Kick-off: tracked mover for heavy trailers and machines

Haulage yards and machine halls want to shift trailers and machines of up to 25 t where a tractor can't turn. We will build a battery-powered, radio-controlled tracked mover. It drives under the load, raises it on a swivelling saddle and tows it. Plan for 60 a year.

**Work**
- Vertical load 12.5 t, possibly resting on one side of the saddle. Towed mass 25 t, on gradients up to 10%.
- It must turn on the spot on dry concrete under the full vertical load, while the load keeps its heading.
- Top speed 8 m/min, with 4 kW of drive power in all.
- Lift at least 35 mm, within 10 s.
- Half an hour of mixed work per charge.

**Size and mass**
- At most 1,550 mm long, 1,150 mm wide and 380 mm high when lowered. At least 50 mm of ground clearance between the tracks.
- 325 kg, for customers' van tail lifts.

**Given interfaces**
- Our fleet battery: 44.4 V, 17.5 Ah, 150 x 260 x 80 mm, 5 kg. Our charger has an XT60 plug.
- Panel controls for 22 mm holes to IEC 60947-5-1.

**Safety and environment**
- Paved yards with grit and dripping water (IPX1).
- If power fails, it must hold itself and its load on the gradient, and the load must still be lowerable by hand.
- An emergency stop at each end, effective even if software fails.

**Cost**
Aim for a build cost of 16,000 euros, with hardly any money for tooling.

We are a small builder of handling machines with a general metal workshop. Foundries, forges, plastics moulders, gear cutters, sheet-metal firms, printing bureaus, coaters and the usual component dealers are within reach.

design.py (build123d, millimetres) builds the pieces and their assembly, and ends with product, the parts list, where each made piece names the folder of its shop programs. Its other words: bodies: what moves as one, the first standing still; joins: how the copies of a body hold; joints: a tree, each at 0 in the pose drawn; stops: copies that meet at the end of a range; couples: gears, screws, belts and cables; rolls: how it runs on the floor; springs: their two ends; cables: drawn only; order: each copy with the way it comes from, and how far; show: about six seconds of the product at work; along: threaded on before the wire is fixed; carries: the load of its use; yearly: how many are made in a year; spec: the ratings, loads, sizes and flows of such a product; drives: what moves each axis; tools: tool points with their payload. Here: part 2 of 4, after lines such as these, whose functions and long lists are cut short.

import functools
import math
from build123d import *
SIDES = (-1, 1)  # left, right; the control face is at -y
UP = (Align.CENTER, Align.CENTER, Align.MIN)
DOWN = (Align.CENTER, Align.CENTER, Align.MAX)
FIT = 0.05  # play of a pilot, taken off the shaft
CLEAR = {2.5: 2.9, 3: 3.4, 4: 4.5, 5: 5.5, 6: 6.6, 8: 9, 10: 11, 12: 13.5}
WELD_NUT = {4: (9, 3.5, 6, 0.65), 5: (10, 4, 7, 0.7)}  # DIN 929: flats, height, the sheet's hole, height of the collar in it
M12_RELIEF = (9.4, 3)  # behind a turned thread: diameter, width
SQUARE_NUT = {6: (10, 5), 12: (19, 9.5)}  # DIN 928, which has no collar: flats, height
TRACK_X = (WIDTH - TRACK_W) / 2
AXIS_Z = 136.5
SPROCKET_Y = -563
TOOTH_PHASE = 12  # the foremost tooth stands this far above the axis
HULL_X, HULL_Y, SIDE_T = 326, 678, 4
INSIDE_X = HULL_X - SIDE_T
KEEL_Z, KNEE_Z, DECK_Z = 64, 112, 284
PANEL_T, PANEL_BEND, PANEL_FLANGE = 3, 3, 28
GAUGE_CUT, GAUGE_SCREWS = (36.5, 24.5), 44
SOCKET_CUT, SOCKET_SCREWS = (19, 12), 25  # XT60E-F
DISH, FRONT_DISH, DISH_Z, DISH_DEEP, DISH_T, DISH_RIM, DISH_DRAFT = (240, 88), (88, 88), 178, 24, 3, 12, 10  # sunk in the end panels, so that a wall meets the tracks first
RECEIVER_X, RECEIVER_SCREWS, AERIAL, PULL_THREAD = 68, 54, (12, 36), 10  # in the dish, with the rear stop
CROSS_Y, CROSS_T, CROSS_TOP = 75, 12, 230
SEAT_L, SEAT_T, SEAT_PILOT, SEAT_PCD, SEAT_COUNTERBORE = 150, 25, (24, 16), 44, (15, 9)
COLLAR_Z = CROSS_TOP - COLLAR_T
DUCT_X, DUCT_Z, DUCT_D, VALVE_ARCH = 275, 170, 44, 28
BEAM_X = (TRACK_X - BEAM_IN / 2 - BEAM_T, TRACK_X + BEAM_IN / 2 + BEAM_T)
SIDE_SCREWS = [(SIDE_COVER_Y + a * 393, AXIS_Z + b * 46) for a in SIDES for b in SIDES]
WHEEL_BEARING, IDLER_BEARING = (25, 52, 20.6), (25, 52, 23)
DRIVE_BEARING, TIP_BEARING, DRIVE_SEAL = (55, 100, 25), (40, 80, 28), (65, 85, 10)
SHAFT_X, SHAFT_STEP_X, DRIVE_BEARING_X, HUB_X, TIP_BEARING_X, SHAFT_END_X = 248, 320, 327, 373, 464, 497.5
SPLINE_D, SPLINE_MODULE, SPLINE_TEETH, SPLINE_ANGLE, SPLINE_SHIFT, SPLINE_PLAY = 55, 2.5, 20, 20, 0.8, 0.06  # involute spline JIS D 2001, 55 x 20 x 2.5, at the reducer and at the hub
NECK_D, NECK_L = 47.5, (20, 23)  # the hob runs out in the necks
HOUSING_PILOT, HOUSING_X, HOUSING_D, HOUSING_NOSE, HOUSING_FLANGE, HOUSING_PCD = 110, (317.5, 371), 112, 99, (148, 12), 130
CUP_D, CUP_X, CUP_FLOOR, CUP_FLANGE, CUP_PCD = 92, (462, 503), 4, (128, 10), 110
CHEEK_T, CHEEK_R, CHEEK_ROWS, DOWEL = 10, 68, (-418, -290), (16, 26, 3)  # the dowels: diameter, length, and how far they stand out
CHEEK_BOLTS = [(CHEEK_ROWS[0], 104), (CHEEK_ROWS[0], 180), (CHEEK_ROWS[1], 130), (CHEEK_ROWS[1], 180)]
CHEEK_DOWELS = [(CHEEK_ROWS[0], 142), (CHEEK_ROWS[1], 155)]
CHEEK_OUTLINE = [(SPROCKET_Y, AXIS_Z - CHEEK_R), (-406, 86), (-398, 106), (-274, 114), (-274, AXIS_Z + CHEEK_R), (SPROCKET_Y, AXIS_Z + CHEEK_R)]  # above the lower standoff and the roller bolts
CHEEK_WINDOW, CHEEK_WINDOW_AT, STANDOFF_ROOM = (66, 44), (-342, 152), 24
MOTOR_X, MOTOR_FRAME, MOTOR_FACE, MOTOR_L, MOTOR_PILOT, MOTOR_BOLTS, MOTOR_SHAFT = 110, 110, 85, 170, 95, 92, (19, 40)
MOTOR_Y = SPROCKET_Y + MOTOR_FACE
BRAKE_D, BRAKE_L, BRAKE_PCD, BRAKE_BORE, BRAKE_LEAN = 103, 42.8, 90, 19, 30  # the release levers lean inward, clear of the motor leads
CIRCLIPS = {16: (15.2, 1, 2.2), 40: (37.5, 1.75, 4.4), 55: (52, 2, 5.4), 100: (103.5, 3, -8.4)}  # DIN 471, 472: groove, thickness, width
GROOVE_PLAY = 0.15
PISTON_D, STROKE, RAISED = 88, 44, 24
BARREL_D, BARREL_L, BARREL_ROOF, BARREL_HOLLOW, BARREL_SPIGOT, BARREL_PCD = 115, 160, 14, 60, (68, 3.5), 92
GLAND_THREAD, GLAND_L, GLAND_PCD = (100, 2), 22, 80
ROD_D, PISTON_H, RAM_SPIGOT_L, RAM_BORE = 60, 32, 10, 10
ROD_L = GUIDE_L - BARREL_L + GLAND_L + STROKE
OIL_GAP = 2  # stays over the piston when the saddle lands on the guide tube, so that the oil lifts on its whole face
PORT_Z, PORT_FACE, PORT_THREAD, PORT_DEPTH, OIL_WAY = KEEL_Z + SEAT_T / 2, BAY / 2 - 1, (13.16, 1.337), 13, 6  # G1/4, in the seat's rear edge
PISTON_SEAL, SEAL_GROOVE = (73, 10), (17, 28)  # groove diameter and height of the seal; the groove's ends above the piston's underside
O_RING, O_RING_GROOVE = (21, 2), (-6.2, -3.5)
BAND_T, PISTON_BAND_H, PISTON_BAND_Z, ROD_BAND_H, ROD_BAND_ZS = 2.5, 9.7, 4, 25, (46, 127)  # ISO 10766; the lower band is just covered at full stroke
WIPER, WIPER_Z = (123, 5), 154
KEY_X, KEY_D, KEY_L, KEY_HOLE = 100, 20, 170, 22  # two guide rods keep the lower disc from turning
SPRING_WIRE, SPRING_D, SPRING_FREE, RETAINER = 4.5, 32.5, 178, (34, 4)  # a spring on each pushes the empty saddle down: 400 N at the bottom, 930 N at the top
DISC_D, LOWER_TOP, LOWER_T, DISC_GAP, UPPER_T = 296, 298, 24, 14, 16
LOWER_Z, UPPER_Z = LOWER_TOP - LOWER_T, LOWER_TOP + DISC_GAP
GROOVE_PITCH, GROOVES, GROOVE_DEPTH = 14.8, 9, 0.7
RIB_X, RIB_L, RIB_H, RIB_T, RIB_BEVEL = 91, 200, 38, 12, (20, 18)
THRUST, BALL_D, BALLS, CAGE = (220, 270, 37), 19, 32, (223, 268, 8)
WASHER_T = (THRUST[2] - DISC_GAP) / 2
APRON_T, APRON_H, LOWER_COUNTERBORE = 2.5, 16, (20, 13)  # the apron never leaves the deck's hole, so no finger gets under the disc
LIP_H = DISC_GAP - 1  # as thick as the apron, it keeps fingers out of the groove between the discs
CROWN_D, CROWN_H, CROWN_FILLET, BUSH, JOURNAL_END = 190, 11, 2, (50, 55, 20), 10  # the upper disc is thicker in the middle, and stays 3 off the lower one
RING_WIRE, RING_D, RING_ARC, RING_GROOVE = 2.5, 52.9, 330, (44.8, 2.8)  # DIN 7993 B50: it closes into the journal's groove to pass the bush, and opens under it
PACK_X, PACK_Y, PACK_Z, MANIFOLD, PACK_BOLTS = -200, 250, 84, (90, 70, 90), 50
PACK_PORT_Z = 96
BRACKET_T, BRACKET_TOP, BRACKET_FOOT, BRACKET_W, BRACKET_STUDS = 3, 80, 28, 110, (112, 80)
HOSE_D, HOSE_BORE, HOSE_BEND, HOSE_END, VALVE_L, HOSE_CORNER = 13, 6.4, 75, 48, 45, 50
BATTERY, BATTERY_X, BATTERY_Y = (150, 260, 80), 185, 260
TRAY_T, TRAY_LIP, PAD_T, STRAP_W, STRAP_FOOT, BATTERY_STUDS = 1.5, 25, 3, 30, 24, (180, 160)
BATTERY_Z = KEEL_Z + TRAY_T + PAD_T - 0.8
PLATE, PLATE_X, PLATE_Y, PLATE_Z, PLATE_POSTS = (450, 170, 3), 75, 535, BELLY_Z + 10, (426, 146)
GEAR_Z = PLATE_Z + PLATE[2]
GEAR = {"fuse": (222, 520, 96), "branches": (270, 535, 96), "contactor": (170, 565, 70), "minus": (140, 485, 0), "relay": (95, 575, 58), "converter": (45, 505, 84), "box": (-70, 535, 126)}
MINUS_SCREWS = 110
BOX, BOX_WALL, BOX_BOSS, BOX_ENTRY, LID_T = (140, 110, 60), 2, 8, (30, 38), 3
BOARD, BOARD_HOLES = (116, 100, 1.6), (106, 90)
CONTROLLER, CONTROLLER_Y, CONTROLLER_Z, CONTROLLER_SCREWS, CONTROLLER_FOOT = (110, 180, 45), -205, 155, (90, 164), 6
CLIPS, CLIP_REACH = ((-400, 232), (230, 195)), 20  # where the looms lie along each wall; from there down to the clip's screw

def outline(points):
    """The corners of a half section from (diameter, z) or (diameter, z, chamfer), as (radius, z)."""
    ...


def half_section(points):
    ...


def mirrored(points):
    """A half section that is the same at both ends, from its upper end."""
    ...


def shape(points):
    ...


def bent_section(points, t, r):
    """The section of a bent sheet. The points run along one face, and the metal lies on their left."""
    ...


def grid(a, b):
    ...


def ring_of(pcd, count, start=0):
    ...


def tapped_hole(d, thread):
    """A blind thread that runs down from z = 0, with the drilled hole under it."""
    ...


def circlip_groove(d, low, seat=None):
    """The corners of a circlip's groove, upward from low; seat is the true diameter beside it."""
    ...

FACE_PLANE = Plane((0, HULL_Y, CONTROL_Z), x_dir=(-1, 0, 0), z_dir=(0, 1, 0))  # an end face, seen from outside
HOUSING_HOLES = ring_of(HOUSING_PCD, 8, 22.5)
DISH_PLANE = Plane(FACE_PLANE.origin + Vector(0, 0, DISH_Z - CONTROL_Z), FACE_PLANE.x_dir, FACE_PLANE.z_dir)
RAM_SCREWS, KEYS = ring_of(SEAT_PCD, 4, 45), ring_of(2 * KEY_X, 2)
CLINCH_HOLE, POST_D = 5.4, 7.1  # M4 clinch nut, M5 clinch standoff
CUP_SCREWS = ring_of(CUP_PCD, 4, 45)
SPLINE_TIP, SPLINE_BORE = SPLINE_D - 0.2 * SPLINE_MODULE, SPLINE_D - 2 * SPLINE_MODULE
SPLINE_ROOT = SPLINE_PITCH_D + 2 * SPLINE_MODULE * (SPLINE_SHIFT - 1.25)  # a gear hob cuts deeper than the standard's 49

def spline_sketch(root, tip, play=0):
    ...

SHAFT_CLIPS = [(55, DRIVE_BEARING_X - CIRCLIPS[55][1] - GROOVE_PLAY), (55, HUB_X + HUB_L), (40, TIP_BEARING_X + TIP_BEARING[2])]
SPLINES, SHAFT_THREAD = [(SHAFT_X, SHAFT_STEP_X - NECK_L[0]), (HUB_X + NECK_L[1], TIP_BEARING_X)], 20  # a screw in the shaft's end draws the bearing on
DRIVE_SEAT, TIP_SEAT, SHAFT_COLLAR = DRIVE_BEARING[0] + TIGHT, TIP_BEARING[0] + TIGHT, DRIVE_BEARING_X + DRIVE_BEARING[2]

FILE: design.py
SHAFT_SECTION = [(0, SHAFT_X), (SPLINE_TIP, SHAFT_X, 2), (SPLINE_TIP, SPLINES[0][1], 0.75), (NECK_D, SPLINES[0][1]), (NECK_D, SHAFT_STEP_X), (DRIVE_SEAT, SHAFT_STEP_X, 1), *circlip_groove(*SHAFT_CLIPS[0], DRIVE_SEAT),
                 (DRIVE_SEAT, SHAFT_COLLAR), (DRIVE_SEAL[0], SHAFT_COLLAR, 1.5), (DRIVE_SEAL[0], HUB_X, 1), (NECK_D, HUB_X), (NECK_D, SPLINES[1][0]), (SPLINE_TIP, SPLINES[1][0]),
                 *circlip_groove(*SHAFT_CLIPS[1], SPLINE_TIP), (SPLINE_TIP, TIP_BEARING_X, 3), (TIP_SEAT, TIP_BEARING_X), *circlip_groove(*SHAFT_CLIPS[2], TIP_SEAT), (TIP_SEAT, SHAFT_END_X, 1), (0, SHAFT_END_X)]


def make_sprocket_shaft():
    with BuildPart() as shaft:
        revolve(half_section(SHAFT_SECTION), Axis.Z)
        for low, high in SPLINES:
            with BuildSketch(Plane.XY.offset(low)):
                Circle(SPLINE_D / 2 + 1)
                add(spline_sketch(SPLINE_ROOT, SPLINE_D, SPLINE_PLAY), mode=Mode.SUBTRACT)
            extrude(amount=high - low, mode=Mode.SUBTRACT)
        with Locations((0, 0, SHAFT_END_X)):
            add(tapped_hole(12, SHAFT_THREAD), mode=Mode.SUBTRACT)
    return shaft.part


HOUSING_CLIP_X = DRIVE_BEARING_X - CIRCLIPS[100][1] - GROOVE_PLAY
SEAL_X = HOUSING_X[1] - DRIVE_SEAL[2] - 1
HOUSING_SECTION = [(HOUSING_PILOT - FIT, HOUSING_X[0], 1), (HOUSING_PILOT - FIT, HULL_X), (HOUSING_FLANGE[0], HULL_X, 0.5), (HOUSING_FLANGE[0], HULL_X + HOUSING_FLANGE[1], 1),
                   (HOUSING_D, HULL_X + HOUSING_FLANGE[1]), (HOUSING_D, SHAFT_COLLAR + 6, 1), (HOUSING_NOSE, SHAFT_COLLAR + 6), (HOUSING_NOSE, HOUSING_X[1], 1.5),
                   (DRIVE_SEAL[1], HOUSING_X[1], 1), (DRIVE_SEAL[1], SEAL_X), (78, SEAL_X), (78, SHAFT_COLLAR + 6),
                   (91, SHAFT_COLLAR + 6), (91, SHAFT_COLLAR), (DRIVE_BEARING[1], SHAFT_COLLAR), *reversed(circlip_groove(100, HOUSING_CLIP_X)), (DRIVE_BEARING[1], HOUSING_X[0], 1)]


def make_bearing_housing():
    """Its pilot passes the hull's side and centres the reducer."""
    with BuildPart() as housing:
        revolve(half_section(HOUSING_SECTION), Axis.Z)
        with Locations([(x, y, HULL_X) for x, y in HOUSING_HOLES]):
            Hole(CLEAR[10] / 2)
    return housing.part


CUP_STOP = TIP_BEARING_X + TIP_BEARING[2]
CUP_SECTION = [(TIP_BEARING[1], CUP_X[0], 1), (CUP_D, CUP_X[0], 1), (CUP_D, BEAM_X[1] - CUP_FLANGE[1]), (CUP_FLANGE[0], BEAM_X[1] - CUP_FLANGE[1], 0.5), (CUP_FLANGE[0], BEAM_X[1], 0.5),
               (CUP_D - FIT, BEAM_X[1]), (CUP_D - FIT, CUP_X[1], 1), (0, CUP_X[1]), (0, CUP_X[1] - CUP_FLOOR), (73, CUP_X[1] - CUP_FLOOR), (73, CUP_STOP + 1), (TIP_BEARING[1], CUP_STOP + 1)]


def make_bearing_cup():
    """The outer bearing floats in it."""
    with BuildPart() as cup:
        revolve(half_section(CUP_SECTION), Axis.Z)
        with Locations([(x, y, BEAM_X[1]) for x, y in CUP_SCREWS]):
            Hole(8 / 2)
    return cup.part


def on_cheek(places):
    return [(y - SPROCKET_Y, z - AXIS_Z) for y, z in places]


def make_bearing_cheek():
    """Comes off to free the sprocket, and goes back on its two dowels."""
    with BuildPart() as cheek:
        with BuildSketch() as plan:
            add(shape(on_cheek(CHEEK_OUTLINE)))
            fillet([v for v in plan.vertices() if v.X > CHEEK_R], 10)
            Circle(CHEEK_R)
            with Locations(on_cheek([CHEEK_WINDOW_AT])):
                SlotOverall(*CHEEK_WINDOW, mode=Mode.SUBTRACT)
            for places, d in (([(0, 0)], CUP_D), (CUP_SCREWS, CLEAR[8]), (on_cheek(CHEEK_BOLTS), CLEAR[12]), (on_cheek(CHEEK_DOWELS), DOWEL[0]), (on_cheek(SIDE_SCREWS[1:2]), STANDOFF_ROOM)):
                with Locations(places):
                    Circle(d / 2, mode=Mode.SUBTRACT)
        extrude(amount=CHEEK_T)
        chamfer([e for e in cheek.edges().filter_by(GeomType.CIRCLE) if abs(e.radius - CUP_D / 2) < FIT], 0.5)
    return cheek.part


# The reducer's output axis is z, counted from the middle of the hull; its input points to +y.
INPUT_PLANE = Plane((0, MOTOR_FACE, MOTOR_X), x_dir=(1, 0, 0), z_dir=(0, 1, 0))
OUTPUT_SECTION = [(0, MOTOR_X - 20), (30, MOTOR_X - 20), (30, 200), (96, 200), (96, 290), (75, 290), (75, HOUSING_X[0] - 1.5), (SPLINE_BORE, HOUSING_X[0] - 1.5, 2.5), (SPLINE_BORE, SHAFT_X - 3), (0, SHAFT_X - 3)]
INPUT_SECTION = [(0, 16 - MOTOR_FACE), (22, 16 - MOTOR_FACE), (22, -52), (44, -52), (44, -14), (36, -14), (36, -5), (MOTOR_SHAFT[0], -5, 0.5), (MOTOR_SHAFT[0], -MOTOR_SHAFT[1] - 2), (0, -MOTOR_SHAFT[1] - 2)]
MOTOR_HOLES = grid(MOTOR_BOLTS, MOTOR_BOLTS)


def make_reducer_case():
    flange = INSIDE_X - 20
    with BuildPart() as case:
        revolve(half_section([(0, 160), (114, 160), (114, 192), (140, 192, 4), (140, 243), (136, 243), (136, 246), (140, 246), (140, flange), (150, flange, 2), (150, INSIDE_X, 1),
                              (HOUSING_PILOT, INSIDE_X, 0.5), (HOUSING_PILOT, HOUSING_X[0] - 0.5), (0, HOUSING_X[0] - 0.5)]), Axis.Z)
        Box(141, 160, INSIDE_X, align=UP, mode=Mode.INTERSECT)  # flats on the flange
        with BuildSketch(INPUT_PLANE):
            RectangleRounded(MOTOR_FRAME, MOTOR_FRAME, 8)
        extrude(amount=-MOTOR_FACE - MOTOR_FRAME / 2)
        with Locations([(x, y, INSIDE_X) for x, y in HOUSING_HOLES]):
            Cylinder(10 / 2, 17, align=DOWN, mode=Mode.SUBTRACT)
        with Locations(INPUT_PLANE):
            Cylinder(MOTOR_PILOT / 2, 4, align=DOWN, mode=Mode.SUBTRACT)
            with Locations(MOTOR_HOLES):
                Cylinder(8 / 2, 17, align=DOWN, mode=Mode.SUBTRACT)
        revolve(half_section([(0, MOTOR_X - 20.1), (33, MOTOR_X - 20.1), (33, 199.9), (96.2, 199.9), (96.2, 290.1), (75.1, 290.1), (75.1, INSIDE_X), (0, INSIDE_X)]), Axis.Z, mode=Mode.SUBTRACT)
        revolve(INPUT_PLANE * half_section([(0, -MOTOR_FACE), (23, -MOTOR_FACE), (23, -52.1), (44.2, -52.1), (44.2, -13.9), (36.1, -13.9), (36.1, 0), (0, 0)]),
                Axis(INPUT_PLANE.origin, INPUT_PLANE.z_dir), mode=Mode.SUBTRACT)
    return case.part


def make_reducer_output():
    with BuildPart() as output:
        revolve(half_section(OUTPUT_SECTION), Axis.Z)
        extrude(Plane.XY.offset(SHAFT_X - 1) * spline_sketch(SPLINE_BORE - 0.2, SPLINE_D), INSIDE_X - SHAFT_X, mode=Mode.SUBTRACT)
    return output.part


def make_reducer_input():
    with BuildPart() as coupling:
        revolve(half_section(INPUT_SECTION), Axis.Z)
        Box(MOTOR_SHAFT[0] / 2 + 2.8, 6, MOTOR_SHAFT[1], align=(Align.MIN, Align.CENTER, Align.MAX), mode=Mode.SUBTRACT)
    return coupling.part


# The motor's flange is z = 0, its shaft points to -z, and its leads leave on the -y side.
LEAD_XS, LEAD_R, LEAD_Z, BRAKE_THREAD = (-21, -7, 7, 21), 74, 135, 14


def make_motor_stator():
    with BuildPart() as stator:
        with BuildSketch():
            RectangleRounded(MOTOR_FRAME, MOTOR_FRAME, 8)
            with Locations(MOTOR_HOLES):
                Circle(CLEAR[8] / 2, mode=Mode.SUBTRACT)
        extrude(amount=12)
        with BuildSketch() as frame:
            Rectangle(MOTOR_FRAME, MOTOR_FRAME)
            chamfer(frame.vertices(), 30)
        extrude(amount=MOTOR_L)
        Cylinder(MOTOR_PILOT / 2 - FIT / 2, 3, align=DOWN)
        with Locations((0, -LEAD_R + 6, LEAD_Z - 25)):
            Box(60, 30, 40)  # terminal box
        with Locations([(x, -LEAD_R, LEAD_Z) for x in LEAD_XS]):
            Cylinder(6, 6, align=DOWN)
        revolve(half_section([(0, -3), (25.1, -3), (25.1, 19.9), (62, 19.9), (62, MOTOR_L - 29.9), (20.1, MOTOR_L - 29.9), (20.1, MOTOR_L), (0, MOTOR_L)]), Axis.Z, mode=Mode.SUBTRACT)
        with Locations([(x, y, MOTOR_L) for x, y in ring_of(BRAKE_PCD, 6)]):
            Cylinder(5 / 2, BRAKE_THREAD, align=DOWN, mode=Mode.SUBTRACT)  # in the steel end shield, on which the brake rubs
    return stator.part


def make_motor_rotor():
    with BuildPart() as rotor:
        revolve(half_section([(0, -MOTOR_SHAFT[1]), (MOTOR_SHAFT[0] - 0.02, -MOTOR_SHAFT[1], 1), (MOTOR_SHAFT[0] - 0.02, -3), (25, -3), (25, 20), (60, 20), (60, MOTOR_L - 30), (20, MOTOR_L - 30),
                              (20, MOTOR_L), (BRAKE_BORE - 0.02, MOTOR_L), (BRAKE_BORE - 0.02, MOTOR_L + 24, 0.5), (0, MOTOR_L + 24)]), Axis.Z)
        for z, length, d in ((-22, 28, MOTOR_SHAFT[0]), (MOTOR_L + 11, 18, BRAKE_BORE)):
            with BuildSketch(Plane.YZ):  # the key in each end
                with Locations((0, z)):
                    SlotOverall(length, 6, rotation=90)
            extrude(amount=d / 2 + 2.5)
    return rotor.part


BRAKE_SCREWS = ring_of(BRAKE_PCD, 3, 180)
BRAKE_DISC, BRAKE_PLATE, BRAKE_HUB, BRAKE_LEAD_R, BRAKE_LEAD_L, BRAKE_LEVER = 7, 6, 30, 30, 6, (108, 24)


def make_brake_body():
    """Coil, springs and armature; the release lever stands at +x, and the lead leaves the back opposite it."""
    with BuildPart() as body:
        revolve(half_section([(BRAKE_HUB + 1, BRAKE_DISC), (BRAKE_D - 1, BRAKE_DISC), (BRAKE_D - 1, BRAKE_DISC + BRAKE_PLATE), (BRAKE_D - 8, BRAKE_DISC + BRAKE_PLATE), (BRAKE_D - 8, BRAKE_DISC + BRAKE_PLATE + 0.4),
                              (BRAKE_D, BRAKE_DISC + BRAKE_PLATE + 0.4), (BRAKE_D, BRAKE_L, 1), (BRAKE_HUB + 1, BRAKE_L)]), Axis.Z)
        with Locations((-BRAKE_LEAD_R, 0, BRAKE_L)):
            Cylinder(4, BRAKE_LEAD_L, align=UP)
        with BuildSketch(Plane.XY.offset(BRAKE_LEVER[1])):  # the lever's stirrup
            Circle(BRAKE_D / 2 + 4)
            Circle(BRAKE_D / 2 - 1, mode=Mode.SUBTRACT)
            split(bisect_by=Plane.YZ)
        extrude(amount=6, both=True)
        with Locations(Location((BRAKE_D / 2, 0, BRAKE_LEVER[1]), (0, 90, 0))):
            Cylinder(4, BRAKE_LEVER[0] - BRAKE_D / 2, align=UP)
            with Locations((0, 0, BRAKE_LEVER[0] - BRAKE_D / 2)):
                Cylinder(6.5, 20, align=DOWN)
        with Locations(BRAKE_SCREWS):
            Cylinder(4.5, BRAKE_DISC, align=UP)
            Hole(5.3 / 2)
    return body.part


def make_brake_disc():
    with BuildPart() as disc:
        Cylinder(BRAKE_PCD / 2 - 6, BRAKE_DISC, align=UP)
        Cylinder(BRAKE_HUB / 2, 20, align=UP)
        Hole(BRAKE_BORE / 2)
        Box(BRAKE_BORE / 2 + 2.8, 6, 20, align=(Align.MIN, Align.CENTER, Align.MIN), mode=Mode.SUBTRACT)
    return disc.part


# ---------------------------------------------------------------- lift

BORE_END = GLAND_L + STROKE + PISTON_H + OIL_GAP
BARREL_RELIEF, BARREL_TOP = (GLAND_L - 5, GLAND_L), BARREL_L + BARREL_SPIGOT[1]
BARREL_SECTION = [(GLAND_THREAD[0], 0), (BARREL_D, 0, 1.5), (BARREL_D, BARREL_L, 0.5), (BARREL_SPIGOT[0] - FIT, BARREL_L), (BARREL_SPIGOT[0] - FIT, BARREL_TOP, 0.8), (BARREL_HOLLOW, BARREL_TOP, 0.5),
                  (BARREL_HOLLOW, BORE_END + BARREL_ROOF), (0, BORE_END + BARREL_ROOF), (0, BORE_END), (PISTON_D, BORE_END), (PISTON_D, GLAND_L + 4), (PISTON_D + 3, GLAND_L),
                  (GLAND_THREAD[0] + 0.5, GLAND_L), (GLAND_THREAD[0] + 0.5, BARREL_RELIEF[0]), (GLAND_THREAD[0], BARREL_RELIEF[0])]
BARREL_SCREWS, BARREL_THREAD = ring_of(BARREL_PCD, 8, 22.5), 23


def make_barrel():
    """Its mouth, at z = 0, looks down; the lower disc is screwed on its top."""
    with BuildPart() as barrel:
        revolve(half_section(BARREL_SECTION), Axis.Z)
        with Locations([(x, y, BARREL_L) for x, y in BARREL_SCREWS]):
            add(tapped_hole(12, BARREL_THREAD), mode=Mode.SUBTRACT)
    return barrel.part


PISTON_LAND, RAM_SPIGOT, RAM_L, RAM_THREAD = PISTON_D - 0.4, SEAT_PILOT[0] - FIT, ROD_L + PISTON_H, 17  # the guide band keeps steel off steel
RAM_GROOVES = [(ROD_L + low, ROD_L + high, d) for low, high, d in ((PISTON_BAND_Z, PISTON_BAND_Z + PISTON_BAND_H + 0.2, PISTON_D - 2 * BAND_T), (*SEAL_GROOVE, PISTON_SEAL[0]))]
RAM_SECTION = [(RAM_BORE, -RAM_SPIGOT_L), (RAM_SPIGOT, -RAM_SPIGOT_L, 0.8), (RAM_SPIGOT, O_RING_GROOVE[0]), *[(O_RING[0], z) for z in O_RING_GROOVE], (RAM_SPIGOT, O_RING_GROOVE[1]), (RAM_SPIGOT, 0),
               (ROD_D, 0, 0.8), (ROD_D, ROD_L), (PISTON_LAND, ROD_L, 0.3), *[p for low, high, d in RAM_GROOVES for p in ((PISTON_LAND, low), (d, low), (d, high), (PISTON_LAND, high))],
               (PISTON_LAND, RAM_L, 0.8), (RAM_BORE, RAM_L)]


def make_ram():
    """It stands on z = 0, and the oil rises through its middle."""
    with BuildPart() as ram:
        revolve(half_section(RAM_SECTION), Axis.Z)
        with Locations([Location(p, (180, 0, 0)) for p in RAM_SCREWS]):
            add(tapped_hole(8, RAM_THREAD), mode=Mode.SUBTRACT)
    return ram.part


GLAND_BORE, GLAND_NOSE = ROD_D + 2, (GLAND_THREAD[0] - 4, 4)
GLAND_SECTION = [(GLAND_BORE, 0, 0.5), (GLAND_THREAD[0], 0, 1.5), (GLAND_THREAD[0], GLAND_L - GLAND_NOSE[1], 1.2), (GLAND_NOSE[0], GLAND_L - GLAND_NOSE[1]), (GLAND_NOSE[0], GLAND_L, 0.5), (GLAND_BORE, GLAND_L, 1)]
GLAND_HOLES, GLAND_HOLE = ring_of(GLAND_PCD, 4), (8, 8)


def make_gland():
    """Screwed into the barrel's mouth; it ends the stroke upward, under the piston."""
    with BuildPart() as gland:
        revolve(half_section(GLAND_SECTION), Axis.Z)
        with Locations(GLAND_HOLES):
            Cylinder(GLAND_HOLE[0] / 2, GLAND_HOLE[1], align=UP, mode=Mode.SUBTRACT)  # for a pin spanner
    return gland.part


def make_piston_seal():
    """A U-cup that opens upward, to the oil."""
    d, h = PISTON_SEAL
    with BuildPart() as seal:
        revolve(half_section([(d + 0.6, 0), (d, 1), (d - 0.8, h - 1.5), (d + 2, h), (d + 4.5, h), ((d + PISTON_D) / 2, h - 4.5), (PISTON_D - 4.5, h), (PISTON_D - 2, h), (PISTON_D + 0.8, h - 1.5),
                              (PISTON_D - 0.3, 1), (PISTON_D - 1, 0)]), Axis.Z)
    return seal.part


def make_o_ring():
    with BuildPart() as ring:
        Torus(sum(O_RING) / 2, O_RING[1] / 2)
    return ring.part


def guide_band(inside, height):
    with BuildPart() as band:
        revolve(half_section([(inside, 0), (inside + 2 * BAND_T - 0.04, 0), (inside + 2 * BAND_T - 0.04, height), (inside, height)]), Axis.Z, 357)
    return band.part


def make_piston_band():
    return guide_band(PISTON_D - 2 * BAND_T, PISTON_BAND_H)


def make_rod_band():
    return guide_band(BARREL_D + 0.04, ROD_BAND_H)


def make_wiper():
    with BuildPart() as wiper:
        revolve(half_section([(BARREL_D + 1.5, 0), (WIPER[0], 0), (WIPER[0], WIPER[1]), (BARREL_D - 0.5, WIPER[1]), (BARREL_D + 1.5, 2)]), Axis.Z)
    return wiper.part


KEY_STUD, KEY_THREAD, TOMMY = 20, 44, (6, -100)
KEY_SECTION = [(0, -KEY_L), (KEY_D, -KEY_L, 1.5), (KEY_D, 0, 0.3), (M12_RELIEF[0], 0), M12_RELIEF, (12, M12_RELIEF[1]), (12, KEY_STUD, 1.2), (0, KEY_STUD)]


def make_guide_rod():
    """Hangs from the lower disc, whose underside is z = 0."""
    with BuildPart() as rod:
        revolve(half_section(KEY_SECTION), Axis.Z)
        with Locations(Location((0, 0, -KEY_L), (180, 0, 0))):
            add(tapped_hole(10, KEY_THREAD), mode=Mode.SUBTRACT)
        with Locations(Location((0, 0, TOMMY[1]), (90, 0, 0))):
            Hole(TOMMY[0] / 2)  # for a tommy bar
    return rod.part


def make_retainer():
    """A return spring stands on it; its long screw draws the spring up to its preload."""
    with BuildPart() as washer:
        Cylinder(RETAINER[0] / 2, RETAINER[1], align=UP)
        Hole(CLEAR[10] / 2)
    return washer.part


SPRING_Z = LOWER_Z - KEY_L


def make_return_spring():
    return make_tube(SPRING_D - 2 * SPRING_WIRE, SPRING_D, COLLAR_Z - SPRING_Z)


NIPPLE_L, SWIVEL_ON = 11, 9


def nipple_points(z):
    """A G1/4 stud for a hose's swivel nut, from z upward."""
    return [(PORT_THREAD[0], z), (PORT_THREAD[0], z + NIPPLE_L, 0.8), (OIL_WAY, z + NIPPLE_L)]


def make_burst_valve():
    """Shuts if the hose breaks; its bonded seal lies on z = 0."""
    hexagon = VALVE_L - NIPPLE_L
    with BuildPart() as valve:
        with BuildSketch(Plane.XY.offset(hexagon)):
            RegularPolygon(19 / 2, 6, major_radius=False)
            Circle(OIL_WAY / 2, mode=Mode.SUBTRACT)
        extrude(amount=-14)
        revolve(half_section([(OIL_WAY, -11), (PORT_THREAD[0], -11, 0.8), (PORT_THREAD[0], 0), (18.5, 0), (18.5, hexagon), *nipple_points(hexagon)]), Axis.Z)
    return valve.part


def make_hose_end():
    with BuildPart() as end:
        with BuildSketch():
            RegularPolygon(19 / 2, 6, major_radius=False)
            Circle(PORT_THREAD[0] / 2, mode=Mode.SUBTRACT)
        extrude(amount=16)
        revolve(half_section([(5, SWIVEL_ON), (16, SWIVEL_ON), (16, 20), (18, 20, 0.8), (18, HOSE_END, 1), (HOSE_D, HOSE_END), (HOSE_D, 24), (HOSE_BORE, 24), (HOSE_BORE, HOSE_END), (5, HOSE_END)]), Axis.Z)
    return end.part


HOSE_FROM = PORT_FACE + VALVE_L - SWIVEL_ON
HOSE_TO = PACK_X + MANIFOLD[0] / 2 + 8 + NIPPLE_L - SWIVEL_ON


def hose_way():
    """From inside one ferrule to inside the other, in two bends."""
    with BuildLine() as way:
        FilletPolyline((0, HOSE_FROM + 24, PORT_Z), (0, PACK_Y - HOSE_CORNER, PORT_Z), (-HOSE_CORNER, PACK_Y, PACK_PORT_Z), (HOSE_TO + 24, PACK_Y, PACK_PORT_Z), radius=HOSE_BEND)
    return way.line


def make_hose():
    with BuildPart() as hose:
        with BuildSketch(Plane((0, HOSE_FROM + 24, PORT_Z), z_dir=(0, 1, 0))):
            Circle(HOSE_D / 2)
            Circle(HOSE_BORE / 2, mode=Mode.SUBTRACT)
        sweep(path=hose_way())
    return hose.part


PACK_AXIS = MANIFOLD[2] / 2 + 3
PUMP_MOTOR, TANK, VALVE_COIL, OVERRIDE = (80, 160), (90, 120), (36, 48), (16, 28, 16)
PUMP_STUDS, PUMP_STUD_Y, PUMP_STUD_H, VALVE_X = (-15, 15), 170, 52, -18
PACK_HOLES = [(0, k * PACK_BOLTS / 2) for k in SIDES]


def make_power_pack():
    """Tank, manifold with pump and valves, motor. It stands on its manifold."""
    half = MANIFOLD[1] / 2
    with BuildPart() as pack:
        Box(*MANIFOLD, align=UP)
        for k, (d, length) in ((-1, TANK), (1, PUMP_MOTOR)):
            with Locations(Location((0, k * half, PACK_AXIS), (-k * 90, 0, 0))):
                Cylinder(d / 2, length, align=UP)
            fillet(pack.edges().filter_by(GeomType.CIRCLE).sort_by(Axis.Y)[0 if k < 0 else -1], 8)
        with Locations((0, -half - TANK[1] + 30, PACK_AXIS)):
            Cylinder(12, TANK[0] / 2 + 14, align=UP)  # filler and breather
        with Locations((VALVE_X, 0, MANIFOLD[2])):
            Cylinder(VALVE_COIL[0] / 2, VALVE_COIL[1], align=UP)  # lowering valve
            with Locations((0, VALVE_COIL[0] / 2, VALVE_COIL[1] - 14)):
                Box(18, 20, 18)
            with Locations((0, 0, VALVE_COIL[1])):
                Box(*OVERRIDE, align=UP)  # the pull cable opens the valve here
        with BuildSketch(Plane.XY.offset(MANIFOLD[2])):
            with Locations((24, -15), (24, 15)):
                RegularPolygon(11, 6)  # relief valve, check valve
        extrude(amount=16)
        with Locations([(x, PUMP_STUD_Y, PACK_AXIS) for x in PUMP_STUDS]):
            Cylinder(3, PUMP_STUD_H, align=UP)
        port = Plane((MANIFOLD[0] / 2, 0, PACK_PORT_Z - PACK_Z), z_dir=(1, 0, 0))
        revolve(port * half_section([(OIL_WAY, 0), (20, 0), (20, 8), *nipple_points(8)]), Axis(port.origin, port.z_dir))
        with Locations(port):
            Cylinder(OIL_WAY / 2, 20, align=DOWN, mode=Mode.SUBTRACT)
        with Locations(PACK_HOLES):
            Cylinder(8 / 2, 16, align=UP, mode=Mode.SUBTRACT)
    return pack.part


def hat(top, height, foot, t, width, holes, d):
    """A bent hat along x that stands on z = 0: top and height are outside sizes."""
    path = [(top / 2 + foot, t), (top / 2, t), (top / 2, height), (-top / 2, height), (-top / 2, t), (-top / 2 - foot, t)]
    with BuildPart() as piece:
        extrude(Plane.XZ * bent_section(path, t, t), width / 2, both=True)
        with Locations(holes):
            Hole(d / 2)
    return piece.part


def make_pack_bracket():
    with BuildPart() as bracket:
        add(hat(BRACKET_TOP, PACK_Z - KEEL_Z, BRACKET_FOOT, BRACKET_T, BRACKET_W, grid(*BRACKET_STUDS), 7))
        with Locations(PACK_HOLES):
            Hole(CLEAR[8] / 2)
    return bracket.part


# ---------------------------------------------------------------- saddle

APRON_BORE, LOWER_RECESS = DISC_D - 2 * APRON_T, LOWER_T - BUSH[2]
LOWER_SECTION = [(APRON_BORE, -APRON_H, 0.5), (DISC_D, -APRON_H, 0.5), (DISC_D, LOWER_T + LIP_H, 0.5), (APRON_BORE, LOWER_T + LIP_H, 0.5), (APRON_BORE, LOWER_T), (BUSH[1], LOWER_T, 0.8), (BUSH[1], LOWER_RECESS), (BARREL_SPIGOT[0], LOWER_RECESS), (BARREL_SPIGOT[0], 0, 0.5), (APRON_BORE, 0)]
LOWER_RACE, UPPER_RACE = (THRUST[0] - 1, THRUST[1] + 0.15), (THRUST[0] - 0.15, THRUST[1] + 1)  # the washers are set in retaining compound

def make_lower_disc():
    """It lies on the barrel with z = 0."""
    with BuildPart() as disc:
        revolve(half_section(LOWER_SECTION), Axis.Z)
        with BuildSketch(Plane.XY.offset(LOWER_T)):
            Circle(LOWER_RACE[1] / 2)
            Circle(LOWER_RACE[0] / 2, mode=Mode.SUBTRACT)
        extrude(amount=-WASHER_T, mode=Mode.SUBTRACT)
        with Locations([(x, y, LOWER_T) for x, y in BARREL_SCREWS]):
            CounterBoreHole(CLEAR[12] / 2, LOWER_COUNTERBORE[0] / 2, LOWER_COUNTERBORE[1])
        with Locations(KEYS):
            Hole(12 / 2)
    return disc.part


UPPER_CHAMFER, JOURNAL_D, JOURNAL_CHAMFER, RING_TOP = 1, BUSH[0] - 0.06, 1.5, -DISC_GAP - BUSH[2]
RING_ENDS = (RING_TOP - RING_GROOVE[1], RING_TOP)
UPPER_SECTION = [(0, RING_TOP - JOURNAL_END), (JOURNAL_D, RING_TOP - JOURNAL_END, JOURNAL_CHAMFER), (JOURNAL_D, RING_ENDS[0]), *[(RING_GROOVE[0], z) for z in RING_ENDS], (JOURNAL_D, RING_TOP),
                 (JOURNAL_D, -CROWN_H), (CROWN_D, -CROWN_H), (CROWN_D, 0), (DISC_D, 0, UPPER_CHAMFER), (DISC_D, UPPER_T, UPPER_CHAMFER), (0, UPPER_T)]
GROOVE_RADII = [GROOVE_PITCH * (k + 1) for k in range(GROOVES)]


def make_upper_disc():
    """Its journal takes the towing force; all of the weight goes through the balls."""
    with BuildPart() as disc:
        with BuildSketch(Plane.XZ) as section:
            add(shape(outline(UPPER_SECTION)))
            fillet([section.vertices().sort_by_distance(corner)[0] for corner in ((JOURNAL_D / 2, -CROWN_H), (CROWN_D / 2, 0))], CROWN_FILLET)
        revolve(axis=Axis.Z)
        for r in GROOVE_RADII:
            revolve(half_section([(2 * (r - GROOVE_DEPTH), UPPER_T), (2 * r, UPPER_T - GROOVE_DEPTH), (2 * (r + GROOVE_DEPTH), UPPER_T)]), Axis.Z, mode=Mode.SUBTRACT)
        with BuildSketch():
            Circle(UPPER_RACE[1] / 2)
            Circle(UPPER_RACE[0] / 2, mode=Mode.SUBTRACT)
        extrude(amount=WASHER_T, mode=Mode.SUBTRACT)
    return disc.part


def make_rib():
    with BuildPart() as rib:
        with BuildSketch():
            add(shape([(0, 0), (RIB_L / 2, 0), (RIB_L / 2, RIB_H - RIB_BEVEL[1]), (RIB_L / 2 - RIB_BEVEL[0], RIB_H), (0, RIB_H)]))
            mirror(about=Plane.YZ)
        extrude(amount=RIB_T)
    return rib.part


def make_pivot_bush():
    """It is split, and has its bore when it sits in an H7 hole."""
    with BuildPart() as bush:
        revolve(half_section(mirrored([(BUSH[0], BUSH[2] / 2, 0.7), (BUSH[1] + 0.04, BUSH[2] / 2, 0.7)])), Axis.Z)
    return bush.part


def make_snap_ring():
    with BuildPart() as ring:
        with BuildSketch(Plane.XZ):
            with Locations(((RING_D - RING_WIRE) / 2, 0)):
                Circle(RING_WIRE / 2)
        revolve(axis=Axis.Z, revolution_arc=RING_ARC)
    return ring.part


BALL_PCD = (THRUST[0] + THRUST[1]) / 2


def thrust_washer(inside, outside):
    """Its back is z = 0."""
    with BuildPart() as washer:
        revolve(half_section([(inside, 0, 1), (outside, 0, 1), (outside, WASHER_T), (inside, WASHER_T)]), Axis.Z)
        with Locations((0, 0, THRUST[2] / 2)):
            Torus(BALL_PCD / 2, BALL_D / 2 + 0.02, mode=Mode.SUBTRACT)
    return washer.part


def make_thrust_housing_washer():
    return thrust_washer(THRUST[0] + 3, THRUST[1])


def make_thrust_shaft_washer():
    return thrust_washer(THRUST[0], THRUST[1] - 3)


def make_thrust_cage():
    with BuildPart() as cage:
        with BuildSketch():
            Circle(CAGE[1] / 2)
            Circle(CAGE[0] / 2, mode=Mode.SUBTRACT)
            with PolarLocations(BALL_PCD / 2, BALLS):
                Circle(BALL_D / 2 + 0.05, mode=Mode.SUBTRACT)
        extrude(amount=CAGE[2] / 2, both=True)
    return cage.part


def make_thrust_balls():
    with BuildPart() as balls:
        with PolarLocations(BALL_PCD / 2, BALLS):
            Sphere(BALL_D / 2)
    return balls.part


# ---------------------------------------------------------------- battery and electrics

BATTERY_POLES = {"plus": (55, 42), "minus": (-55, 42), "charge": (18, 55), "data": (-18, 55)}  # on its rear face: x, z
POLE_L = 14


def make_battery():
    with BuildPart() as battery:
        Box(*BATTERY, align=UP)
        fillet(battery.edges().filter_by(Axis.Y), 4)
        with BuildSketch(Plane.XZ.offset(-BATTERY[1] / 2)):
            with Locations(BATTERY_POLES["plus"], BATTERY_POLES["minus"]):
                Circle(8)
            with Locations(BATTERY_POLES["charge"], BATTERY_POLES["data"]):
                RectangleRounded(16, 9, 2)
        extrude(amount=-POLE_L)
    return battery.part


def make_battery_tray():
    end = BATTERY[1] / 2 + 0.5 + TRAY_T
    with BuildPart() as tray:
        extrude(Plane.YZ * bent_section([(-end, TRAY_LIP), (-end, 0), (end, 0), (end, TRAY_LIP)], TRAY_T, TRAY_T), BATTERY_STUDS[0] / 2 + 11, both=True)
        with Locations(grid(*BATTERY_STUDS)):
            Hole(7 / 2)
    return tray.part


def make_battery_pad():
    with BuildPart() as pad:
        Box(BATTERY[0] - 10, BATTERY[1] - 10, PAD_T, align=UP)
    return pad.part


def make_battery_strap():
    return hat(BATTERY[0] + 1 + 2 * TRAY_T, BATTERY_Z + BATTERY[2] - KEEL_Z, STRAP_FOOT, TRAY_T, STRAP_W, ring_of(BATTERY_STUDS[0], 2), 7)


GEAR_SCREWS = [(x + k * MINUS_SCREWS / 2 * (not apart), y + k * apart / 2) for x, y, apart in GEAR.values() for k in SIDES]
FOOT_T = 4


def make_electrics_plate():
    with BuildPart() as plate:
        with BuildSketch():
            RectangleRounded(*PLATE[:2], 6)
            with Locations(grid(*PLATE_POSTS)):
                Circle(CLEAR[5] / 2, mode=Mode.SUBTRACT)
            with Locations([(x - PLATE_X, y - PLATE_Y) for x, y in GEAR_SCREWS]):
                Circle(CLINCH_HOLE / 2, mode=Mode.SUBTRACT)
        extrude(amount=PLATE[2])
    return plate.part


def foot(apart, width, turn=90):
    """The base of a unit, with a hole at each end."""
    with BuildSketch() as base:
        SlotOverall(apart + 14, width, rotation=turn)
        with Locations(ring_of(apart, 2, turn)):
            Circle(CLEAR[4] / 2, mode=Mode.SUBTRACT)
    return base.sketch


FUSE_STUDS, FUSE_H = (-25.5, 25.5), 38  # MEGA fuse
CONTACTOR, RELAY, CONVERTER, SWITCH_STUDS = (54, 58), (42, 46), (56, 68, 30), (-12, 12)
MINUS_STUDS, MINUS_H, STUD_H, COIL_Z = (-40, -20, 0, 20, 40), 24, 12, 14


def make_fuse():
    with BuildPart() as holder:
        extrude(foot(GEAR["fuse"][2], 30), FOOT_T)
        Box(28, 78, FUSE_H - STUD_H - 2, align=UP)
        Box(19, 29, FUSE_H - 4, align=UP)
        with Locations([(0, y) for y in FUSE_STUDS]):
            Cylinder(4, FUSE_H, align=UP)
    return holder.part


BRANCH_STUDS, BRANCH_Y = (-16, 0, 16), 27  # three MIDI fuses on one bar


def make_branch_fuses():
    with BuildPart() as holder:
        extrude(foot(GEAR["branches"][2], 24), FOOT_T)
        Box(50, 78, FUSE_H - STUD_H - 2, align=UP)
        with Locations([(x, -BRANCH_Y / 2 + 3) for x in BRANCH_STUDS]):
            Box(12, 16, FUSE_H - 6, align=UP)
        with Locations([(x, -BRANCH_Y) for x in BRANCH_STUDS]):
            Cylinder(2.5, FUSE_H, align=UP)
        with Locations((0, BRANCH_Y)):
            Cylinder(4, FUSE_H, align=UP)
    return holder.part


def solenoid_switch(apart, d, h):
    """Two studs on top, and the coil's socket at -x."""
    with BuildPart() as switch:
        extrude(foot(apart, 24), FOOT_T)
        Cylinder(d / 2, h, align=UP)
        chamfer(switch.edges().sort_by(Axis.Z)[-1], 2)
        with Locations([(x, 0) for x in SWITCH_STUDS]):
            Cylinder(4, h + STUD_H, align=UP)
        with Locations((-d / 2, 0, h - COIL_Z)):
            Box(10, 12, 10)
    return switch.part


def make_contactor():
    return solenoid_switch(GEAR["contactor"][2], *CONTACTOR)


def make_pump_relay():
    return solenoid_switch(GEAR["relay"][2], *RELAY)


def make_minus_bar():
    with BuildPart() as bar:
        extrude(foot(MINUS_SCREWS, 22, 0), FOOT_T)
        Box(MINUS_SCREWS - 14, 20, MINUS_H, align=UP)
        with Locations([(x, 0) for x in MINUS_STUDS]):
            Cylinder(3, MINUS_H + STUD_H, align=UP)
    return bar.part


CONVERTER_PLUGS = {"in": (12, 22), "minus": (12, -20), "out": (-12, 22), "gauge": (-12, -20)}


def make_converter():
    with BuildPart() as converter:
        extrude(foot(GEAR["converter"][2], 24), FOOT_T)
        Box(*CONVERTER, align=UP)
        with Locations((0, 0, CONVERTER[2])):
            with GridLocations(0, 6, 1, 4):
                Box(CONVERTER[0], 3, 10, mode=Mode.SUBTRACT)  # fins
            with Locations(list(CONVERTER_PLUGS.values())):
                Box(12, 8, 6, align=UP)
    return converter.part


LID_SCREWS = grid(BOX[0] - 11, BOX[1] - 11)


def make_control_box():
    with BuildPart() as box:
        extrude(foot(GEAR["box"][2], 20), FOOT_T)
        with BuildSketch():
            RectangleRounded(*BOX[:2], 5.5)
        extrude(amount=BOX[2])
        with BuildSketch(Plane.XY.offset(BOX_WALL + 1)):
            Rectangle(BOX[0] - 2 * BOX_WALL, BOX[1] - 2 * BOX_WALL)
            with Locations(LID_SCREWS):
                RectangleRounded(10, 10, 3, mode=Mode.SUBTRACT)  # corner posts
        extrude(amount=BOX[2], mode=Mode.SUBTRACT)
        with Locations(grid(*BOARD_HOLES)):
            Cylinder(3.5, BOX_BOSS + 2, align=UP)
        with Locations([(x, y, BOX_BOSS + 2) for x, y in grid(*BOARD_HOLES)], [(x, y, BOX[2]) for x, y in LID_SCREWS]):
            Cylinder(2.3 / 2, 8.5, align=DOWN, mode=Mode.SUBTRACT)
        with Locations(Location((0, 0, BOX_ENTRY[1]), (0, 90, 0))):
            Cylinder(BOX_ENTRY[0] / 2, BOX[0], mode=Mode.SUBTRACT)
    return box.part


def make_control_lid():
    with BuildPart() as lid:
        with BuildSketch():
            RectangleRounded(BOX[0] + 5, BOX[1] + 5, 8)
        extrude(amount=LID_T)
        with BuildSketch():  # drip edge
            RectangleRounded(BOX[0] + 5, BOX[1] + 5, 8)
            RectangleRounded(BOX[0] + 0.6, BOX[1] + 0.6, 5.8, mode=Mode.SUBTRACT)
        extrude(amount=-3)
        with Locations(LID_SCREWS):
            Hole(CLEAR[3] / 2)
    return lid.part


def make_control_board():
    with BuildPart() as board:
        with BuildSketch():
            Rectangle(*BOARD[:2])
            with Locations(grid(*BOARD_HOLES)):
                Circle(3.2 / 2, mode=Mode.SUBTRACT)
        extrude(amount=BOARD[2])
    return board.part


SUPPLY_STUDS, PHASE_STUDS, SIGNAL_SOCKETS = [(k * 18, 55) for k in SIDES], [(x, -55) for x in (-28, 0, 28)], [(k * 15, 0) for k in SIDES]


def make_controller():
    """It lies on the hull's side, which cools it."""
    with BuildPart() as controller:
        with BuildSketch():
            RectangleRounded(*CONTROLLER[:2], 4)
            with Locations(grid(*CONTROLLER_SCREWS)):
                Circle(CLEAR[4] / 2, mode=Mode.SUBTRACT)
        extrude(amount=CONTROLLER_FOOT)
        with BuildSketch():
            RectangleRounded(CONTROLLER[0] - 4, CONTROLLER[1] - 32, 8)
        extrude(amount=CONTROLLER[2])
        with Locations([(x, y, CONTROLLER[2]) for x, y in SUPPLY_STUDS + PHASE_STUDS]):
            Cylinder(7, 4, align=UP)
            Cylinder(3, STUD_H, align=UP)
        with Locations([(x, y, CONTROLLER[2]) for x, y in SIGNAL_SOCKETS]):
            Box(12, 20, STUD_H, align=UP)
    return controller.part


RECEIVER = (70, 44, 24)


def make_receiver():
    """Its aerial stands through the plastic dish, out of the steel hull."""
    with BuildPart() as receiver:
        with BuildSketch():
            RectangleRounded(*RECEIVER[:2], 5)
        extrude(amount=-RECEIVER[2])
        Cylinder(AERIAL[0] / 2, AERIAL[1], align=UP)
        fillet(receiver.edges().sort_by(Axis.Z)[-1], 3)
        with Locations((0, RECEIVER[1] / 2, -RECEIVER[2] / 2)):
            Box(14, 10, 10)
        with GridLocations(RECEIVER_SCREWS, 0, 2, 1):
            Cylinder(4 / 2, 10, align=DOWN, mode=Mode.SUBTRACT)
    return receiver.part


# The panel devices sit on z = 0 and face +z.
GAUGE, GAUGE_FACE, GAUGE_DEEP, GAUGE_BARS = (52, 31, 3.5), (34, 24, 5), 22, (26, 7)


def make_gauge():
    with BuildPart() as gauge:
        with BuildSketch():
            RectangleRounded(*GAUGE[:2], 4.5)
        extrude(amount=GAUGE[2])
        fillet(gauge.edges().group_by(Axis.Z)[-1], 0.8)
        with BuildSketch():
            RectangleRounded(*GAUGE_FACE[:2], 1.2)
        extrude(amount=GAUGE_FACE[2])
        with BuildSketch():
            RectangleRounded(GAUGE_CUT[0] - 0.5, GAUGE_CUT[1] - 0.5, 1.5)
        extrude(amount=-GAUGE_DEEP)
        with Locations((0, 0, GAUGE_FACE[2])):
            Box(GAUGE_BARS[0] + 1, GAUGE_BARS[1] + 1, 1.5, align=DOWN, mode=Mode.SUBTRACT)
        with Locations([(x, y, GAUGE[2]) for x, y in ring_of(GAUGE_SCREWS, 2)]):
            CounterBoreHole(CLEAR[3] / 2, 3, 0.5)
    return gauge.part


def make_gauge_bars():
    with BuildPart() as bars:
        with Locations((0, 0, GAUGE_FACE[2] - 1.5)):
            with GridLocations(GAUGE_BARS[0] / 10, 0, 10, 1):
                Box(2, GAUGE_BARS[1], 1.2, align=UP)
    return bars.part


BUTTON_DEEP, STOP_DEEP, STOP_TRAVEL = 37, 47, 5


def make_power_button():
    with BuildPart() as button:
        revolve(half_section([(0, -30), (20, -30), (20, -16), (22, -16), (22, 0), (25, 0), (25, 0.8), (21.5, 2.2), (18.6, 2.2), (18.6, 1.6), (17, 1.6), (17, 2.3, 0.3),
                              (10, 2.3), (10, 2), (8.4, 2), (8.4, 2.3), (0, 2.3)]), Axis.Z)
        with GridLocations(5.5, 0, 3, 1):
            Box(0.6, 2.8, BUTTON_DEEP, align=DOWN)
    return button.part


def panel_nut(height):
    with BuildPart() as nut:
        with BuildSketch(Plane.XY.offset(-PANEL_T)):
            RegularPolygon(26 / 2, 6, major_radius=False)
            Circle(22 / 2, mode=Mode.SUBTRACT)
        extrude(amount=-height)
    return nut.part


def make_button_nut():
    return panel_nut(3)


def make_stop_nut():
    return panel_nut(6)


PULL_DEEP, PULL_NUT = 30, (16, 5)


def make_lowering_knob():
    """Pulled, it opens the lowering valve without current; the valve's spring draws it back."""
    with BuildPart() as knob:
        revolve(half_section([(0, -PULL_DEEP), (8, -PULL_DEEP), (8, -16), (PULL_THREAD, -16), (PULL_THREAD, 0), (17, 0), (17, 3, 0.8), (8, 3), (8, 17), (28, 19, 1), (28, 26, 2), (0, 26)]), Axis.Z)
    return knob.part


def make_stop_collar():
    with BuildPart() as collar:
        revolve(half_section([(0, -13), (22, -13), (22, 0), (30, 0), (30, 3, 1), (24, 4), (24, 9), (18, 9), (18, 2), (0, 2)]), Axis.Z)
    return collar.part


def make_stop_head():
    with BuildPart() as head:
        revolve(half_section([(0, 7), (17.9, 7), (17.9, 15), (27, 15), (27, 11), (32.5, 11, 0.8), (31.5, 28.2, 1.2), (20, 29.6), (0, 30)]), Axis.Z)
        with BuildSketch(Plane.XY.offset(28.4)):  # the arrows of the twist release
            for a in (0, 120, 240):
                SlotArc(CenterArc((0, 0), 12.5, a - 35, 70), 1.8)
        extrude(amount=2, mode=Mode.SUBTRACT)
    return head.part


STOP_BLOCK = 38


def make_stop_contacts():
    with BuildPart() as contacts:
        with BuildSketch(Plane.XY.offset(-13)):
            RectangleRounded(29.5, 29.5, 2)
        extrude(amount=-6)
        with Locations((0, 0, -19)):
            with GridLocations(10, 0, 2, 1):
                Box(9.7, STOP_BLOCK, STOP_DEEP - 19, align=DOWN)
    return contacts.part


SOCKET_FLANGE, SOCKET_DEEP = (34, 16, 3), 16


def make_charge_socket():
    with BuildPart() as socket:
        with BuildSketch():
            RectangleRounded(*SOCKET_FLANGE[:2], 2.5)
        extrude(amount=SOCKET_FLANGE[2])
        with BuildSketch():
            RectangleRounded(SOCKET_CUT[0] - 0.5, SOCKET_CUT[1] - 0.5, 1.5)
        extrude(amount=-SOCKET_DEEP)
        with Locations([(x, y, SOCKET_FLANGE[2]) for x, y in ring_of(7.2, 2)]):
            Cylinder(2, 9, align=DOWN, mode=Mode.SUBTRACT)
        with Locations([(x, y, SOCKET_FLANGE[2]) for x, y in ring_of(SOCKET_SCREWS, 2)]):
            CounterBoreHole(CLEAR[2.5] / 2, 2.7, 2.2)
    return socket.part


def make_socket_cap():
    """Hangs on its strap, and is pulled open by the tab below."""
    with BuildPart() as cap:
        with BuildSketch(Plane.XY.offset(SOCKET_FLANGE[2])):
            add(shape([(0, -14), (4, -14), (11, -7), (17.5, -7), (17.5, 6), (12, 6), (9, 9), (0, 9)]))
            mirror(about=Plane.YZ)
        extrude(amount=3)
        with BuildSketch(Plane.YZ):
            with Locations((8, 3.2)):
                Circle(3.2)
                Rectangle(8, 8, align=(Align.MAX, Align.CENTER), mode=Mode.SUBTRACT)
        extrude(amount=4.5, both=True)
        with Locations([(x, y, SOCKET_FLANGE[2]) for x, y in ring_of(7.2, 2)]):
            Cylinder(2.1, 4, align=DOWN)  # the plugs that hold it shut
    return cap.part


def grommet(hole, bore, wall):
    """The wall lies under z = 0."""
    flange = 2.2
    with BuildPart() as ring:
        with Locations((0, 0, flange / 2), (0, 0, -wall - flange / 2)):
            Cylinder((hole + 7) / 2, flange)
        fillet(ring.edges().filter_by(GeomType.CIRCLE), 0.4 * flange)
        Cylinder(hole / 2, wall, align=DOWN)
        Hole(bore / 2)
        fillet([e for e in ring.edges().filter_by(GeomType.CIRCLE) if abs(e.radius - bore / 2) < FIT], 0.2 * flange)
    return ring.part


def make_duct_grommet():
    return grommet(DUCT_D, DUCT_D - 8, CROSS_T)


def make_box_grommet():
    return grommet(BOX_ENTRY[0], BOX_ENTRY[0] - 6, BOX_WALL)


CLIP_D, CLIP_T = 25, 1.6
CLIP_OUT = CLIP_D / 2 + CLIP_T


def make_cable_clip():
    """The loom runs along y, and the screw is at +x."""
    with BuildPart() as clip:
        with BuildSketch(Plane.XZ):
            Rectangle(CLIP_REACH + 6, CLIP_T, align=(Align.MIN, Align.MIN))
            with Locations((0, CLIP_OUT)):
                Circle(CLIP_OUT)
                Circle(CLIP_D / 2, mode=Mode.SUBTRACT)
        extrude(amount=6, both=True)
        with Locations((CLIP_REACH, 0)):
            Hole(5.3 / 2)
    return clip.part


# ---------------------------------------------------------------- standard parts

CAP_HEAD = {4: 7, 5: 8.5, 6: 10, 8: 13, 10: 16, 12: 18}
HEX_HEAD = {10: (16, 6.4), 12: (18, 7.5)}
BUTTON_HEAD = {4: (7.6, 2.2), 5: (9.5, 2.75), 6: (10.5, 3.3), 8: (14, 4.4)}
PAN_HEAD = {2.5: (5, 2.1), 2.9: (5.6, 2.4), 3: (5.6, 2.4), 4: (8, 3.1)}


def shank(d, length):
    return [(0, -length), (d, -length, 0.1 * d), (d, 0)]


def make_cap_screw(d, length):
    with BuildPart() as screw:
        revolve(half_section([*shank(d, length), (CAP_HEAD[d], 0), (CAP_HEAD[d], d, 0.1 * d), (0, d)]), Axis.Z)
        with BuildSketch(Plane.XY.offset(d)):
            RegularPolygon(0.4 * d, 6, major_radius=False)
        extrude(amount=-0.55 * d, mode=Mode.SUBTRACT)
    return screw.part


def make_button_screw(d, length):
    head, h = BUTTON_HEAD[d]
    with BuildPart() as screw:
        revolve(half_section([*shank(d, length), (head, 0), (head, 0.15 * h), (0.9 * head, 0.42 * h), (0.7 * head, 0.78 * h), (0.45 * head, h), (0, h)]), Axis.Z)
        with BuildSketch(Plane.XY.offset(h)):
            RegularPolygon(0.31 * d, 6, major_radius=False)
        extrude(amount=-0.6 * h, mode=Mode.SUBTRACT)
    return screw.part


def make_pan_screw(d, length):
    head, h = PAN_HEAD[d]
    with BuildPart() as screw:
        revolve(half_section([*shank(d, length), (head, 0), (head, 0.45 * h), (0.85 * head, 0.78 * h), (0.55 * head, h), (0, h)]), Axis.Z)
        with BuildSketch(Plane.XY.offset(h)):
            Rectangle(0.5 * head, 0.12 * head)
            Rectangle(0.12 * head, 0.5 * head)
        extrude(amount=-0.6 * h, mode=Mode.SUBTRACT)
    return screw.part


def make_hex_bolt(d, length):
    flats, height = HEX_HEAD[d]
    with BuildPart() as bolt:
        with BuildSketch():
            RegularPolygon(flats / 2, 6, major_radius=False)
        extrude(amount=height)
        revolve(half_section([*shank(d, length), (0, 0)]), Axis.Z)
    return bolt.part


def make_nut(d, flats, height):
    with BuildPart() as nut:
        with BuildSketch():
            RegularPolygon(flats / 2, 6, major_radius=False)
            Circle(d / 2, mode=Mode.SUBTRACT)
        extrude(amount=height)
    return nut.part


def make_weld_nut(d):
    flats, height, hole, collar = WELD_NUT[d]
    with BuildPart() as nut:
        add(make_nut(d, flats, height - collar))
        Cylinder(hole / 2 - 0.05, collar, align=DOWN)
        Hole(d / 2)
    return nut.part


def make_square_nut(d):
    with BuildPart() as nut:
        Box(SQUARE_NUT[d][0], *SQUARE_NUT[d], align=UP)
        Hole(d / 2)
    return nut.part


def make_nylon_nut(d, flats, hexagon, height):
    with BuildPart() as nut:
        add(make_nut(d, flats, hexagon))
        revolve(half_section([(d, hexagon), (0.94 * flats, hexagon), (0.94 * flats, height, 0.1 * d), (d, height)]), Axis.Z)
    return nut.part


def make_round(*points):
    """Studs, clinch parts and dowels."""
    with BuildPart() as part:
        revolve(half_section(points), Axis.Z)
    return part.part


def make_tube(inside, outside, length):
    return make_round((inside, 0), (outside, 0), (outside, length), (inside, length))


def make_circlip(d):
    groove, t, width = CIRCLIPS[d]
    with BuildPart() as clip:
        revolve(half_section([(groove, 0), (groove + 2 * width, 0), (groove + 2 * width, t), (groove, t)]), Axis.Z, 345)
    return clip.part


def race(size, play):
    bore, outside, width = size
    depth = (outside - bore) / 2
    with BuildSketch(Plane.XZ) as ring:
        with Locations((bore / 2, 0)):
            Rectangle(0.32 * depth + play, width, align=(Align.MIN, Align.MIN))
        with Locations([(bore / 2 + depth / 2, k * width) for k in (0.29, 0.71)]):
            if size == WHEEL_BEARING:
                Circle(0.27 * depth + play)  # balls
            else:
                Rectangle(0.5 * depth + 2 * play, 0.3 * width + 2 * play)  # rollers
    return ring.sketch


def make_inner_ring(size):
    with BuildPart() as ring:
        revolve(race(size, 0), Axis.Z)
        chamfer(ring.faces().filter_by(GeomType.CYLINDER).sort_by(SortBy.AREA)[-1].edges().filter_by(GeomType.CIRCLE), 0.6)
    return ring.part


def make_outer_ring(size):
    bore, outside, width = size
    with BuildPart() as ring:
        revolve(half_section([(bore, 0), (outside, 0, 0.6), (outside, width, 0.6), (bore, width)]), Axis.Z)
        revolve(race(size, 0.05), Axis.Z, mode=Mode.SUBTRACT)
    return ring.part


def make_shaft_seal():
    d, outside, w = DRIVE_SEAL[0] - 0.6, DRIVE_SEAL[1] + 0.25, DRIVE_SEAL[2]  # its lip and its rubber case are squeezed by so much
    with BuildPart() as seal:
        revolve(half_section([(outside, 0, 0.6), (outside, w, 0.6), (d + 4, w), (d + 4, 0.72 * w), (d, 0.28 * w), (d + 4.5, 0.05 * w), (d + 7, 0.12 * w), (d + 6, 0.72 * w), (outside - 5.5, 0.72 * w), (outside - 5.5, 0)]), Axis.Z)
    return seal.part


# ---------------------------------------------------------------- places


def across(side, x, y, z=AXIS_Z):
    """z points outward, x from the middle of the hull."""
    return Pos(side * x, y, z) * Rot(0, side * 90, 0)


def inward(side, x, y, z=AXIS_Z):
    return Pos(side * x, y, z) * Rot(0, -side * 90, 0)


def upright(side, x, t, y=0, z=0):
    """A plate drawn in y and z, that lies from x outward."""
    return Pos(side * (x + t / 2) - t / 2, y, z) * Plane.YZ.location


def rearward(x, y, z):
    return Pos(x, y, z) * Rot(-90, 0, 0)


def shaft_at(side, x=0):
    return across(side, x, SPROCKET_Y) * Rot(0, 0, -side * TOOTH_PHASE)


def motor_at(side, z=0):
    return rearward(side * MOTOR_X, MOTOR_Y + z, AXIS_Z)


def brake_at(side):
    return motor_at(side, MOTOR_L) * Rot(0, 0, 270 - side * BRAKE_LEAN)


def end_at(end):
    return Rot(0, 0, 90 - end * 90)


def face_at(end, x, z=0):
    return end_at(end) * FACE_PLANE.location * Pos(x, 0, z)


def dish_at(x, z=0):
    """On the floor of the rear dish."""
    return DISH_PLANE.location * Pos(x, 0, z - DISH_DEEP)


def bearings_at(y, z, length, bearing):
    return [across(k, TRACK_X, at, z) * Pos(0, 0, j * (length - bearing[2]) / 2 - bearing[2] / 2) for k in SIDES for at in y for j in SIDES]


def gear_at(name):
    return Pos(*GEAR[name][:2], GEAR_Z)


UNDER = Rot(180, 0, 0)
